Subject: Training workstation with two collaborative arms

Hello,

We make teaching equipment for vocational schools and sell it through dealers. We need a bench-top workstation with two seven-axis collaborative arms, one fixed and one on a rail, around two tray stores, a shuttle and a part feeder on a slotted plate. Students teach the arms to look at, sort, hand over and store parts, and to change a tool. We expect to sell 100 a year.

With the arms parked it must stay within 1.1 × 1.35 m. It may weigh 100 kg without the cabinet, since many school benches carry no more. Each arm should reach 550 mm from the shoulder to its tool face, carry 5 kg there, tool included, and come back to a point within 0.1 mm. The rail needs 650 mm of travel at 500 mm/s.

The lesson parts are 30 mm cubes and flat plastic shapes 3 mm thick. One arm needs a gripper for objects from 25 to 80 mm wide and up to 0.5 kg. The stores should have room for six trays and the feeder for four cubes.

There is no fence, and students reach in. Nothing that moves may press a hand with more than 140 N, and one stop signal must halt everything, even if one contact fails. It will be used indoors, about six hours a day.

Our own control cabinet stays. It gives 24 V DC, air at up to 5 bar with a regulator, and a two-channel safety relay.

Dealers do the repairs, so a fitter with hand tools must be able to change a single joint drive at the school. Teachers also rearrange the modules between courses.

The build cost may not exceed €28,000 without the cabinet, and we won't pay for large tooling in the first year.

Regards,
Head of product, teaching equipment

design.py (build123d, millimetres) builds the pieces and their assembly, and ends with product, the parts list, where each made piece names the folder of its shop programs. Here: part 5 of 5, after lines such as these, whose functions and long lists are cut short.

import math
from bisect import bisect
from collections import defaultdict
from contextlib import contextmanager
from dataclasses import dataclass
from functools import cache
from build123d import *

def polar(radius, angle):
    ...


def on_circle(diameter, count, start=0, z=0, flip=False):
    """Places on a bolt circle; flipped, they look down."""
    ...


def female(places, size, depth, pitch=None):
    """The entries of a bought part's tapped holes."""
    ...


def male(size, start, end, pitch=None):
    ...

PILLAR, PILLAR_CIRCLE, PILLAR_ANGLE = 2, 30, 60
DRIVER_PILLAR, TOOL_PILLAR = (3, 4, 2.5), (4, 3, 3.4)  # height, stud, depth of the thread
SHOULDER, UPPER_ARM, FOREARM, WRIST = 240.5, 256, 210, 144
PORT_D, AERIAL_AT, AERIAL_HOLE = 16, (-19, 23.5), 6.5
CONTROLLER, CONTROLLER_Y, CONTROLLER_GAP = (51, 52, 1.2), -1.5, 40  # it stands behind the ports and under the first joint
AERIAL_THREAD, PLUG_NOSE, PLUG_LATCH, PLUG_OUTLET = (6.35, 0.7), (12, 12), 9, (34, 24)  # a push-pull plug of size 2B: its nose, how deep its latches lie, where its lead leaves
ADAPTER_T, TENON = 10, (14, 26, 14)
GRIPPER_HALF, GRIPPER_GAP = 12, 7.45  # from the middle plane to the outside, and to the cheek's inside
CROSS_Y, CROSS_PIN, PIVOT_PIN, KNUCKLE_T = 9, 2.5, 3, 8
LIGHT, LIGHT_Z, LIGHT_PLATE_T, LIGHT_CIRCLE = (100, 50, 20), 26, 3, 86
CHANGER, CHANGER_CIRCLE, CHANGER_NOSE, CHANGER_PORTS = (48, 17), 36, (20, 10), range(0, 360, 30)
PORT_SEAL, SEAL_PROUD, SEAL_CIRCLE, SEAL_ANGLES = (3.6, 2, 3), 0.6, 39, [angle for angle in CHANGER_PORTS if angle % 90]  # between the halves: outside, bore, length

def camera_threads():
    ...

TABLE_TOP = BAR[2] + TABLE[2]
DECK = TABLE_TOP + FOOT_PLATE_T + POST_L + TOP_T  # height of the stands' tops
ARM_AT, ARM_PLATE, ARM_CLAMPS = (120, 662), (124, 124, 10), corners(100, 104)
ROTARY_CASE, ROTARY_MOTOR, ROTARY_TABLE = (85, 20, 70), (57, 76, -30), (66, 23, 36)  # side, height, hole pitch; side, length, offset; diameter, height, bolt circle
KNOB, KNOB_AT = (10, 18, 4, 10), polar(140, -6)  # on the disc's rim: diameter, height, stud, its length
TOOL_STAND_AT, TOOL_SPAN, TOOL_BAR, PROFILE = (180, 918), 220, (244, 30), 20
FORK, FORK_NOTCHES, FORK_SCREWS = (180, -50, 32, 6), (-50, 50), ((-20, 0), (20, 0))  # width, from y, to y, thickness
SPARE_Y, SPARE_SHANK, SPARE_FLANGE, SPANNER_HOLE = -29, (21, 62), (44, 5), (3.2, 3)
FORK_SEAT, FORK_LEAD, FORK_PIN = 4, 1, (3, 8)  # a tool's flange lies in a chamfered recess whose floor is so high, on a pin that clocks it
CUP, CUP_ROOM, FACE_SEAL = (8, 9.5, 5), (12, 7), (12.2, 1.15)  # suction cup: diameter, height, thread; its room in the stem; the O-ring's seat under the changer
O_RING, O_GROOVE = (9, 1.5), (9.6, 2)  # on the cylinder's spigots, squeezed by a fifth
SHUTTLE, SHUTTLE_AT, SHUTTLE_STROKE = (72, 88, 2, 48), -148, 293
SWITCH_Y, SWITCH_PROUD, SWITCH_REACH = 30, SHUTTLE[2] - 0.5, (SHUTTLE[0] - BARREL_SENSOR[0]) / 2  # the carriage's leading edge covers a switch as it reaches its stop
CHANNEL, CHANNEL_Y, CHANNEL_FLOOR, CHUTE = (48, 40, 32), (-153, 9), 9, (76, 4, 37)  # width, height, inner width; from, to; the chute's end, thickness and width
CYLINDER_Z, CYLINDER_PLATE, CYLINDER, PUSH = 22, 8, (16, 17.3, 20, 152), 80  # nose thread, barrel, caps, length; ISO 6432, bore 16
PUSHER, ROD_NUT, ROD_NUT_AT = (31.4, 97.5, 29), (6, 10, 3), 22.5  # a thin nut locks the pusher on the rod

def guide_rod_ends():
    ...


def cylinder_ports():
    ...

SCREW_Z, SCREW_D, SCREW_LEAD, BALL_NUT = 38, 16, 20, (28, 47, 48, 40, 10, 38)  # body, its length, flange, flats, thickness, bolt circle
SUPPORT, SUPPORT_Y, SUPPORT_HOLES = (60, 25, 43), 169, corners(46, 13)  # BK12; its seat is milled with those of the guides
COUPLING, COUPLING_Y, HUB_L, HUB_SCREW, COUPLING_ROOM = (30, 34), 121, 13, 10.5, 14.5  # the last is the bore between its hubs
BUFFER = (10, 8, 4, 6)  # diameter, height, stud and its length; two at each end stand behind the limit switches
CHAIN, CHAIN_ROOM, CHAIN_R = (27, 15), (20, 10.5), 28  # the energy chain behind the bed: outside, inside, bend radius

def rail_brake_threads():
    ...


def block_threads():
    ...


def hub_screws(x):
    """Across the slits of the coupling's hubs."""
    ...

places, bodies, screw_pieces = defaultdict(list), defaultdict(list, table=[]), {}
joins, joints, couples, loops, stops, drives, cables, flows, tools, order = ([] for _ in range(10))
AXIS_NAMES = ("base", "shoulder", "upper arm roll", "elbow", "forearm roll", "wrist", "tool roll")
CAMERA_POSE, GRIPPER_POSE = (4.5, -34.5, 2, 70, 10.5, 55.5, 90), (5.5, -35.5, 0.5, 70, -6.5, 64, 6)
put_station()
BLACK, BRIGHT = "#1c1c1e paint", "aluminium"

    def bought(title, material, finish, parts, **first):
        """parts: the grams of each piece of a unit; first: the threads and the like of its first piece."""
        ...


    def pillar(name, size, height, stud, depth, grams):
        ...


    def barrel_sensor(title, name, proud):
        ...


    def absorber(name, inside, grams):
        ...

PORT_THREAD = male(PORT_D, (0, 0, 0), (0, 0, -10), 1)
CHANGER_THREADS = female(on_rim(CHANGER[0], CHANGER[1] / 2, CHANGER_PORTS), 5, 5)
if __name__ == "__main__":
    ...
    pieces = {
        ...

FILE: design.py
        **bought("XT30 power connector, upright, 20 A, 30 A for seconds, with its plug", "PA6", "#e6c22e plastic", {"Upright supply socket": 2.2}),
        **bought("2 mm bullet connector in sleeves, 20 A, 30 A for seconds", "PA6", "#e6c22e plastic", {"Supply plug": 0.8}),  # plus and minus point opposite ways, which keys them
        **bought("keyed wire-to-wire connector, pitch 1.25, 4 ways", "PA6", "white plastic", {"Network plug": 0.4}),
        **bought("thick-film power resistor 3.3 ohm 200 W, SOT-227", "PBT-GF30", "black plastic", {"Braking resistor": 28}),
        **pillar("Board pillar", PILLAR, *DRIVER_PILLAR, 0.3), **pillar("Tool board pillar", PILLAR, *TOOL_PILLAR, 0.3), **pillar("Controller pillar", 2.5, CONTROLLER_GAP, 0, 6, 5.4),
        **bought("latching push button 16 mm, two forced-opening contacts, 24 V 2 A", "stainless steel 304", "steel", {"Stop button": 16}, threads=PORT_THREAD),
        **bought("push-pull panel socket 16 mm, size 2B, 2 poles, 25 A", "brass C360", "nickel", {"Power socket": 18}, threads=PORT_THREAD),
        **bought("push-pull panel socket 16 mm, size 2B, second keying, 8 poles, 5 A", "brass C360", "nickel", {"Signal socket": 18}, threads=PORT_THREAD),
        **bought("elbow push-pull plug, size 2B, with the keying and insert of its socket", "brass C360", "nickel", {"Cable plug": 45}),
        **bought("ring nut M16 x 1", "brass C360", "nickel", {"Port nut": 1.4}, threads=female([Pos(0, 0, 2.5)], PORT_D, 2.5, 1)),
        **bought("snap-in panel socket, two RJ45 jacks, one with transformers", "PA6", "#c8c8cc plastic", {"Network port": 14}),
        **bought("snap-in panel socket, two USB-C jacks, one for service", "PA6", "#c8c8cc plastic", {"USB port": 4}),
        **bought("stub aerial 2.4 GHz on an SMA bulkhead socket", "ABS", "black plastic", {"Aerial": 9}, threads=male(AERIAL_THREAD[0], (0, 0, 0), (0, 0, -8), AERIAL_THREAD[1])),
        **bought("SMA nut 1/4-36", "brass C360", "brass", {"Aerial nut": 0.5}, threads=female([Pos(0, 0, 2)], AERIAL_THREAD[0], 2, AERIAL_THREAD[1])),
        **bought("sealed push button, snap-in, for a 7 mm hole", "PC", "#c8c8cc plastic", {"Guide button": 1.6}),
        **bought("sealed push button, snap-in, for a 7 mm hole", "PC", "#3d35c8 plastic", {"Guide button cap": 0.2}),
        **bought("M8 panel socket, 12 poles", "brass C360", "nickel", {"Tool socket": 4}, threads=male(8, (0, 0, 0), (0, 0, -8), 1)),
        **bought("micro servo linear actuator, self-locking, 24 V 8 W, 80 N, stroke 12", "aluminium 6061-T6", "black plastic", {"Gripper actuator rod": 4, "Gripper actuator": 24}, threads=male(3, (0, 0, 0), (0, 0, 5))),
        "Cross pin": {"bought": f"ISO2338 {CROSS_PIN}x14"}, "Finger pin": {"bought": f"ISO2338 {PIVOT_PIN}x14"}, "Pivot pin": {"bought": f"ISO2338 {PIVOT_PIN}x{2 * GRIPPER_HALF}"},
        **bought("industrial camera 29 mm, C mount, 24 V 3 W", "aluminium 6061-T6", BLACK, {"Camera": 68}, inside="nickel", threads=female(camera_threads(), 3, 4) + female([Pos(0, 0, 0)], 25.4, 5, 0.794)),
        **bought("C mount lens 16 mm", "aluminium 6061-T6", BLACK, {"Lens": 62}, threads=male(25.4, (0, 0, 0), (0, 0, -4), 0.794)),
        **bought("LED ring light 100 mm, 24 V 6 W", "aluminium 6061-T6", BLACK, {"Ring light": 190}, threads=female(on_circle(LIGHT_CIRCLE, 4, 45, flip=True), 3, 6)),
        **bought("tool changer 5 kg, robot side", "aluminium 7075-T6", "#a88a3c paint", {"Changer master": 110}, threads=CHANGER_THREADS),
        **bought("tool changer 5 kg, tool side", "aluminium 7075-T6", "#e6c22e paint", {"Changer plate": 65}),
        **bought("tool changer 5 kg, tool side", "rubber NBR", "black rubber", {"Changer seal": 0.1}),
        **bought("flat suction cup 8 mm on an M5 nipple", "rubber NBR", "black rubber", {"Suction cup": 2}, threads=male(CUP[2], (0, 0, 0), (0, 0, -4.5))),
        **bought("push-in elbow M5 for 4 mm tube", "PBT-GF30", "#d8d8d8 plastic", {"Air elbow": 3}, threads=male(5, (0, 0, 0), (0, 0, -3.5))),
        **bought("slot nut M5 for slot 6", "mild steel S235", "zinc steel", {"Slot nut": 2.4}, threads=female([Pos(0, 0, -1)], 5, 5.2)),
        **bought("hollow rotary table 85 mm, gearbox 10:1, stepper motor 24 V 3 A, home sensor", "aluminium 6061-T6", BLACK, {"Rotary table output": 350, "Rotary table": 1550},
                 threads=female(on_circle(ROTARY_TABLE[2], 4, 45, ROTARY_TABLE[1]), 4, 9)),
        **bought("hardened ground shaft 12 x 390, ends tapped M5", "hardened shaft steel", "chrome", {"Guide rod": 342}, threads=female(guide_rod_ends(), 5, 13)),
        **bought("magnet-coupled rodless air cylinder, bore 20, stroke 300", "stainless steel 304", "steel", {"Rodless cylinder": 165, "Rodless cylinder slider": 170}),
        **bought("sintered bronze bush 12 x 16 x 20", "sintered bronze", "bronze", {"Bush": 12}),
        **absorber("Shock absorber", 5, 17), **absorber("Short shock absorber", 8, 11),
        **barrel_sensor("inductive switch, range 2 mm,", "Shuttle switch", SWITCH_PROUD), **barrel_sensor("diffuse light sensor", "Workpiece sensor", CHANNEL_FLOOR - 0.5),
        **bought("reed switch 24 V for a round cylinder", "PA6", "black plastic", {"Cylinder switch": 3}),
        **bought("band clip for a switch on a 16 mm cylinder", "PA6", "white plastic", {"Switch band": 0.5}, flexible=True),
        **bought("cylindrical knob 10 x 18 with M4 stud", "PA6", "white plastic", {"Knob": 3}, threads=male(KNOB[2], (0, 0, 0), (0, 0, -KNOB[3]))),
        **bought("rubber buffer 10 x 8 with M4 stud", "rubber NR", "black rubber", {"Buffer": 2}, threads=male(BUFFER[2], (0, 0, 0), (0, 0, -BUFFER[3]))),
        "O-ring": {"bought": "ORING {}x{}".format(*O_RING), "material": "rubber NBR"}, "Rod nut": {"bought": f"ISO4035 M{ROD_NUT[0]}"},
        "Feeder cylinder": {"bought": "air cylinder ISO 6432, bore 16, stroke 80, spring return", "material": "stainless steel 304", "finish": "steel", "grams": 105,
                            "threads": male(CYLINDER[0], (0, 0, 0), (0, 0, 17), 1.5) + female(cylinder_ports(), 5, 4.5)},
        **bought("air cylinder ISO 6432, bore 16, stroke 80, spring return", "stainless steel 304", "chrome", {"Feeder cylinder rod": 40}, threads=male(6, (0, 0, 22), (0, 0, 38))),
        **bought("profile rail guide size 15, 930 long, two blocks", "bearing steel 100Cr6", "steel", {"Guide block": 180, "Guide rail": 1350}, threads=female(block_threads(), 4, 5.5)),
        **bought(f"ball screw {SCREW_D} x {SCREW_LEAD} with flanged nut, ends machined", "bearing steel 100Cr6", "steel", {"Ball screw": 1450, "Ball nut": 240}, threads=male(12, (0, 0, COUPLING_Y + COUPLING[1]), (0, 0, SUPPORT_Y), 1)),
        **bought("fixed bearing unit BK12", "steel C45", "blackened steel", {"Screw support": 340, "Screw support sleeve": 50}),
        **bought("bearing lock nut M12 x 1", "steel C45", "blackened steel", {"Lock nut": 20}, threads=female([Pos(0, 0, 13)], 12, 13, 1)),
        **bought("disc coupling 30 x 34, 4 N m, clamping hubs 14 and 10", "aluminium 7075-T6", BRIGHT, {"Coupling": 48}, threads=female(hub_screws(-0.5), 3, 9)),
        **bought("servo motor 60 mm, 24 V 200 W, 1.27 N m, 1500 rpm, with encoder", "aluminium 6061-T6", BLACK, {"Rail servo": 950, "Rail servo shaft": 250}),
        **bought("spring-applied brake 56 x 14.5, 24 V 5 W, 1.3 N m", "steel C45", "zinc steel", {"Rail brake": 190, "Rail brake disc": 20}, threads=female(rail_brake_threads(), 3, 7)),
        **bought("end link of an energy chain {} x {}, bend radius {}".format(*CHAIN, CHAIN_R), "PA6-GF30", "grey plastic", {"Chain end": 7}),
        **bought("inductive proximity switch, flat, 24 V PNP", "PBT-GF30", "#7f979c plastic", {"Rail switch": 8}),
        **bought("modular socket in a surface housing, 6 poles of 40 A and 50 of 5 A", "PBT-GF30", "#c8c8cc plastic", {"Station socket": 160}),
        **screw_pieces,
    }

    def arm_move(name, drawn):
        return lambda *angles: {f"{name} {axis}": angle - start for axis, angle, start in zip(AXIS_NAMES, angles, drawn)}

    def over_tool(lift):
        """The angles that hold the camera arm's changer so far over the parked tool's, with their ports in line."""
        x, y = TOOL_STAND_AT[0] + FORK_NOTCHES[0] - ARM_AT[0], TOOL_STAND_AT[1] + SPARE_Y - ARM_AT[1]
        face = DECK + FORK_SEAT + SPARE_FLANGE[1] + 2 * CHANGER[1] + ADAPTER_T + lift
        out, up = math.hypot(x, y), face + WRIST - TABLE_TOP - ARM_PLATE[2] - SHOULDER
        elbow = math.degrees(math.acos((out ** 2 + up ** 2 - UPPER_ARM ** 2 - FOREARM ** 2) / (2 * UPPER_ARM * FOREARM)))
        along, across = polar(FOREARM, elbow)
        base, shoulder = math.degrees(math.atan2(y, x)), math.degrees(math.atan2(out, up) - math.atan2(across, UPPER_ARM + along))
        return base, shoulder, 0, elbow, 0, 180 - shoulder - elbow, base - 180

    camera_to, gripper_to = arm_move("camera arm", CAMERA_POSE), arm_move("gripper arm", GRIPPER_POSE)
    OVER_STORE, AT_STORE = gripper_to(39.5, 31.3, 20, 35, -11.6, 115.1, 52.3), gripper_to(35.3, 26.5, 20, 66.7, -9.2, 87.4, 53.6)
    OVER_SHUTTLE, AT_SHUTTLE = gripper_to(40, 26, -20, 34, 10, 121, 27), gripper_to(44, 20, -20, 62, 7, 99, 27)
    ON_SHAPES, ON_CHUTE, ON_SHUTTLE = camera_to(-60, 4, -20, 81, 1, 96, 90), camera_to(-46, -13, 15, 104, -3, 72, 90), camera_to(-35, -12, 20, 78, 6, 108, 60)
    OVER_TOOL, AT_TOOL, IN_TOOL = (camera_to(*over_tool(lift)) for lift in (90, 8, SEAL_PROUD))  # on its seals; the lock draws the tool home

    product = {
        "name": "Collaborative arm training workstation",
        "yearly": 100,
        "pieces": pieces,
        "bodies": {**bodies, "table": []},
        "joins": joins,
        "joints": joints,
        "couples": couples,
        "loops": loops,
        "stops": stops,
        "drives": drives,
        "tools": tools,
        # The cabinet with the 24 V supplies, the PLC, the mushroom button and its stop relay, the valves with their throttles, the ejector and the drivers of
        #   rail and store is left out.
        # Each arm: 24 V at its power socket > fuse, 20 A > +24V (controller, 3.3 V 0.6 A) > two stop switches in series, each with a soft start (7 A) > DRIVES.
        #   Above 27 V a comparator switches the braking resistor (3.3 ohm, 220 W) across DRIVES.
        # Stop: two lines of 24 V, SAFE_A (fuse 2 A) and SAFE_B (0.25 A), each through its own contact of the panel's button and, by the signal socket, its own of
        #   the stop relay. The relay reads both behind the button, so either button stops both arms, the rail, the store and the air. Each line holds one stop
        #   switch on, which the controller tests before it starts, and runs on in the bus strand to every joint. There A feeds the brake's coil and wakes the gate
        #   driver, and B frees the half bridges and closes the coil's return: with either open the torque is gone and the brakes close, whatever DRIVES is fed.
        # Each joint: DRIVES (two strands of 1.5 mm2) and the bus strand (CAN and the stop lines) come through the wire tubes, from board to board. Supply and
        #   motor wires are soldered into the board; a module's tails part from the last module's at plugs in the link before it. The controller shares out 20 A
        #   (480 W; 100 to 200 W is usual), so a joint has its peak torque at low speed, and not all joints at once. The driver board feeds the motor (three half
        #   bridges with a two-way shunt each; 11 A rated and 21 A peak in a Large joint; three wires) and switches the brake (0.13 A, brake lead; it closes
        #   without power), and reads the code wheel and the output's magnet.
        # Each tool: the tool board gives 24 V, 1.5 A and RS485 at the tool socket, for the gripper's actuator (0.35 A) or the camera (0.13 A) and
        #   the ring light (0.25 A, switched), and reads the buttons for hand guiding and teaching. Its supply plug is put on the last module's tails once they are
        #   through its tube. The harness's fourth strand is a network lead of two pairs, from the panel's second network socket, by a plug before each joint, to the
        #   tool board and its socket; the camera's data leave by it.
        # Station socket: the rail's servo (24 V, 12 A, 36 A peak, 3 x 2.5 mm2) and its encoder, each by its own lead through a duct of the bed; its brake (0.2 A) and
        #   two limit switches, of which the near one is its home; through the energy chain, the supply of the rail's arm (20 A, two single cores of 2.5 mm2), its two
        #   stop loops and its RS485, each a lead of its own; the store's stepper (3 A) with its home sensor; the end switches of shuttle and feeder, and the
        #   feeder's two workpiece sensors.
        # Air comes to the ports of the shuttle's end blocks and to the elbows of the feeder and the tool changer, whose second elbow takes the vacuum for the
        #   suction cup. The cylinders are rated at 5 bar and 7 at most; with hands near, the cabinet's regulator gives them 2.5 (79 and 35 N). The hoses are laid
        #   on site and aren't drawn
        "cables": cables,
        "order": order,
        "show": [
            {"move": {"rail": -420, "store": 90, "shuttle": SHUTTLE_STROKE, "feeder": PUSH, **OVER_STORE, **ON_SHAPES}, "seconds": 1.5},
            {"move": {"feeder": 0, **AT_STORE}, "seconds": 0.5},
            {"move": {"grip": -9.4}, "seconds": 0.5},
            {"move": OVER_STORE, "seconds": 0.4},
            {"move": {"rail": -60, "store": 180, **OVER_SHUTTLE, **ON_CHUTE}, "seconds": 1.2},
            {"move": AT_SHUTTLE, "seconds": 0.4},
            {"move": {"grip": 0, **ON_SHUTTLE}, "seconds": 0.5},
            {"move": OVER_SHUTTLE, "seconds": 0.4},
            {"move": {"rail": 0, "shuttle": 0, **gripper_to(*GRIPPER_POSE), **OVER_TOOL}, "seconds": 1.2},
            {"move": AT_TOOL, "seconds": 0.5},
            {"move": IN_TOOL, "seconds": 0.3},
        ],
        "spec": {"grams": 86000, "volts": 24, "flows": flows},  # the mass is an estimate: two arms of 7.8 kg, their tools, and about 69 kg of table and modules
    }
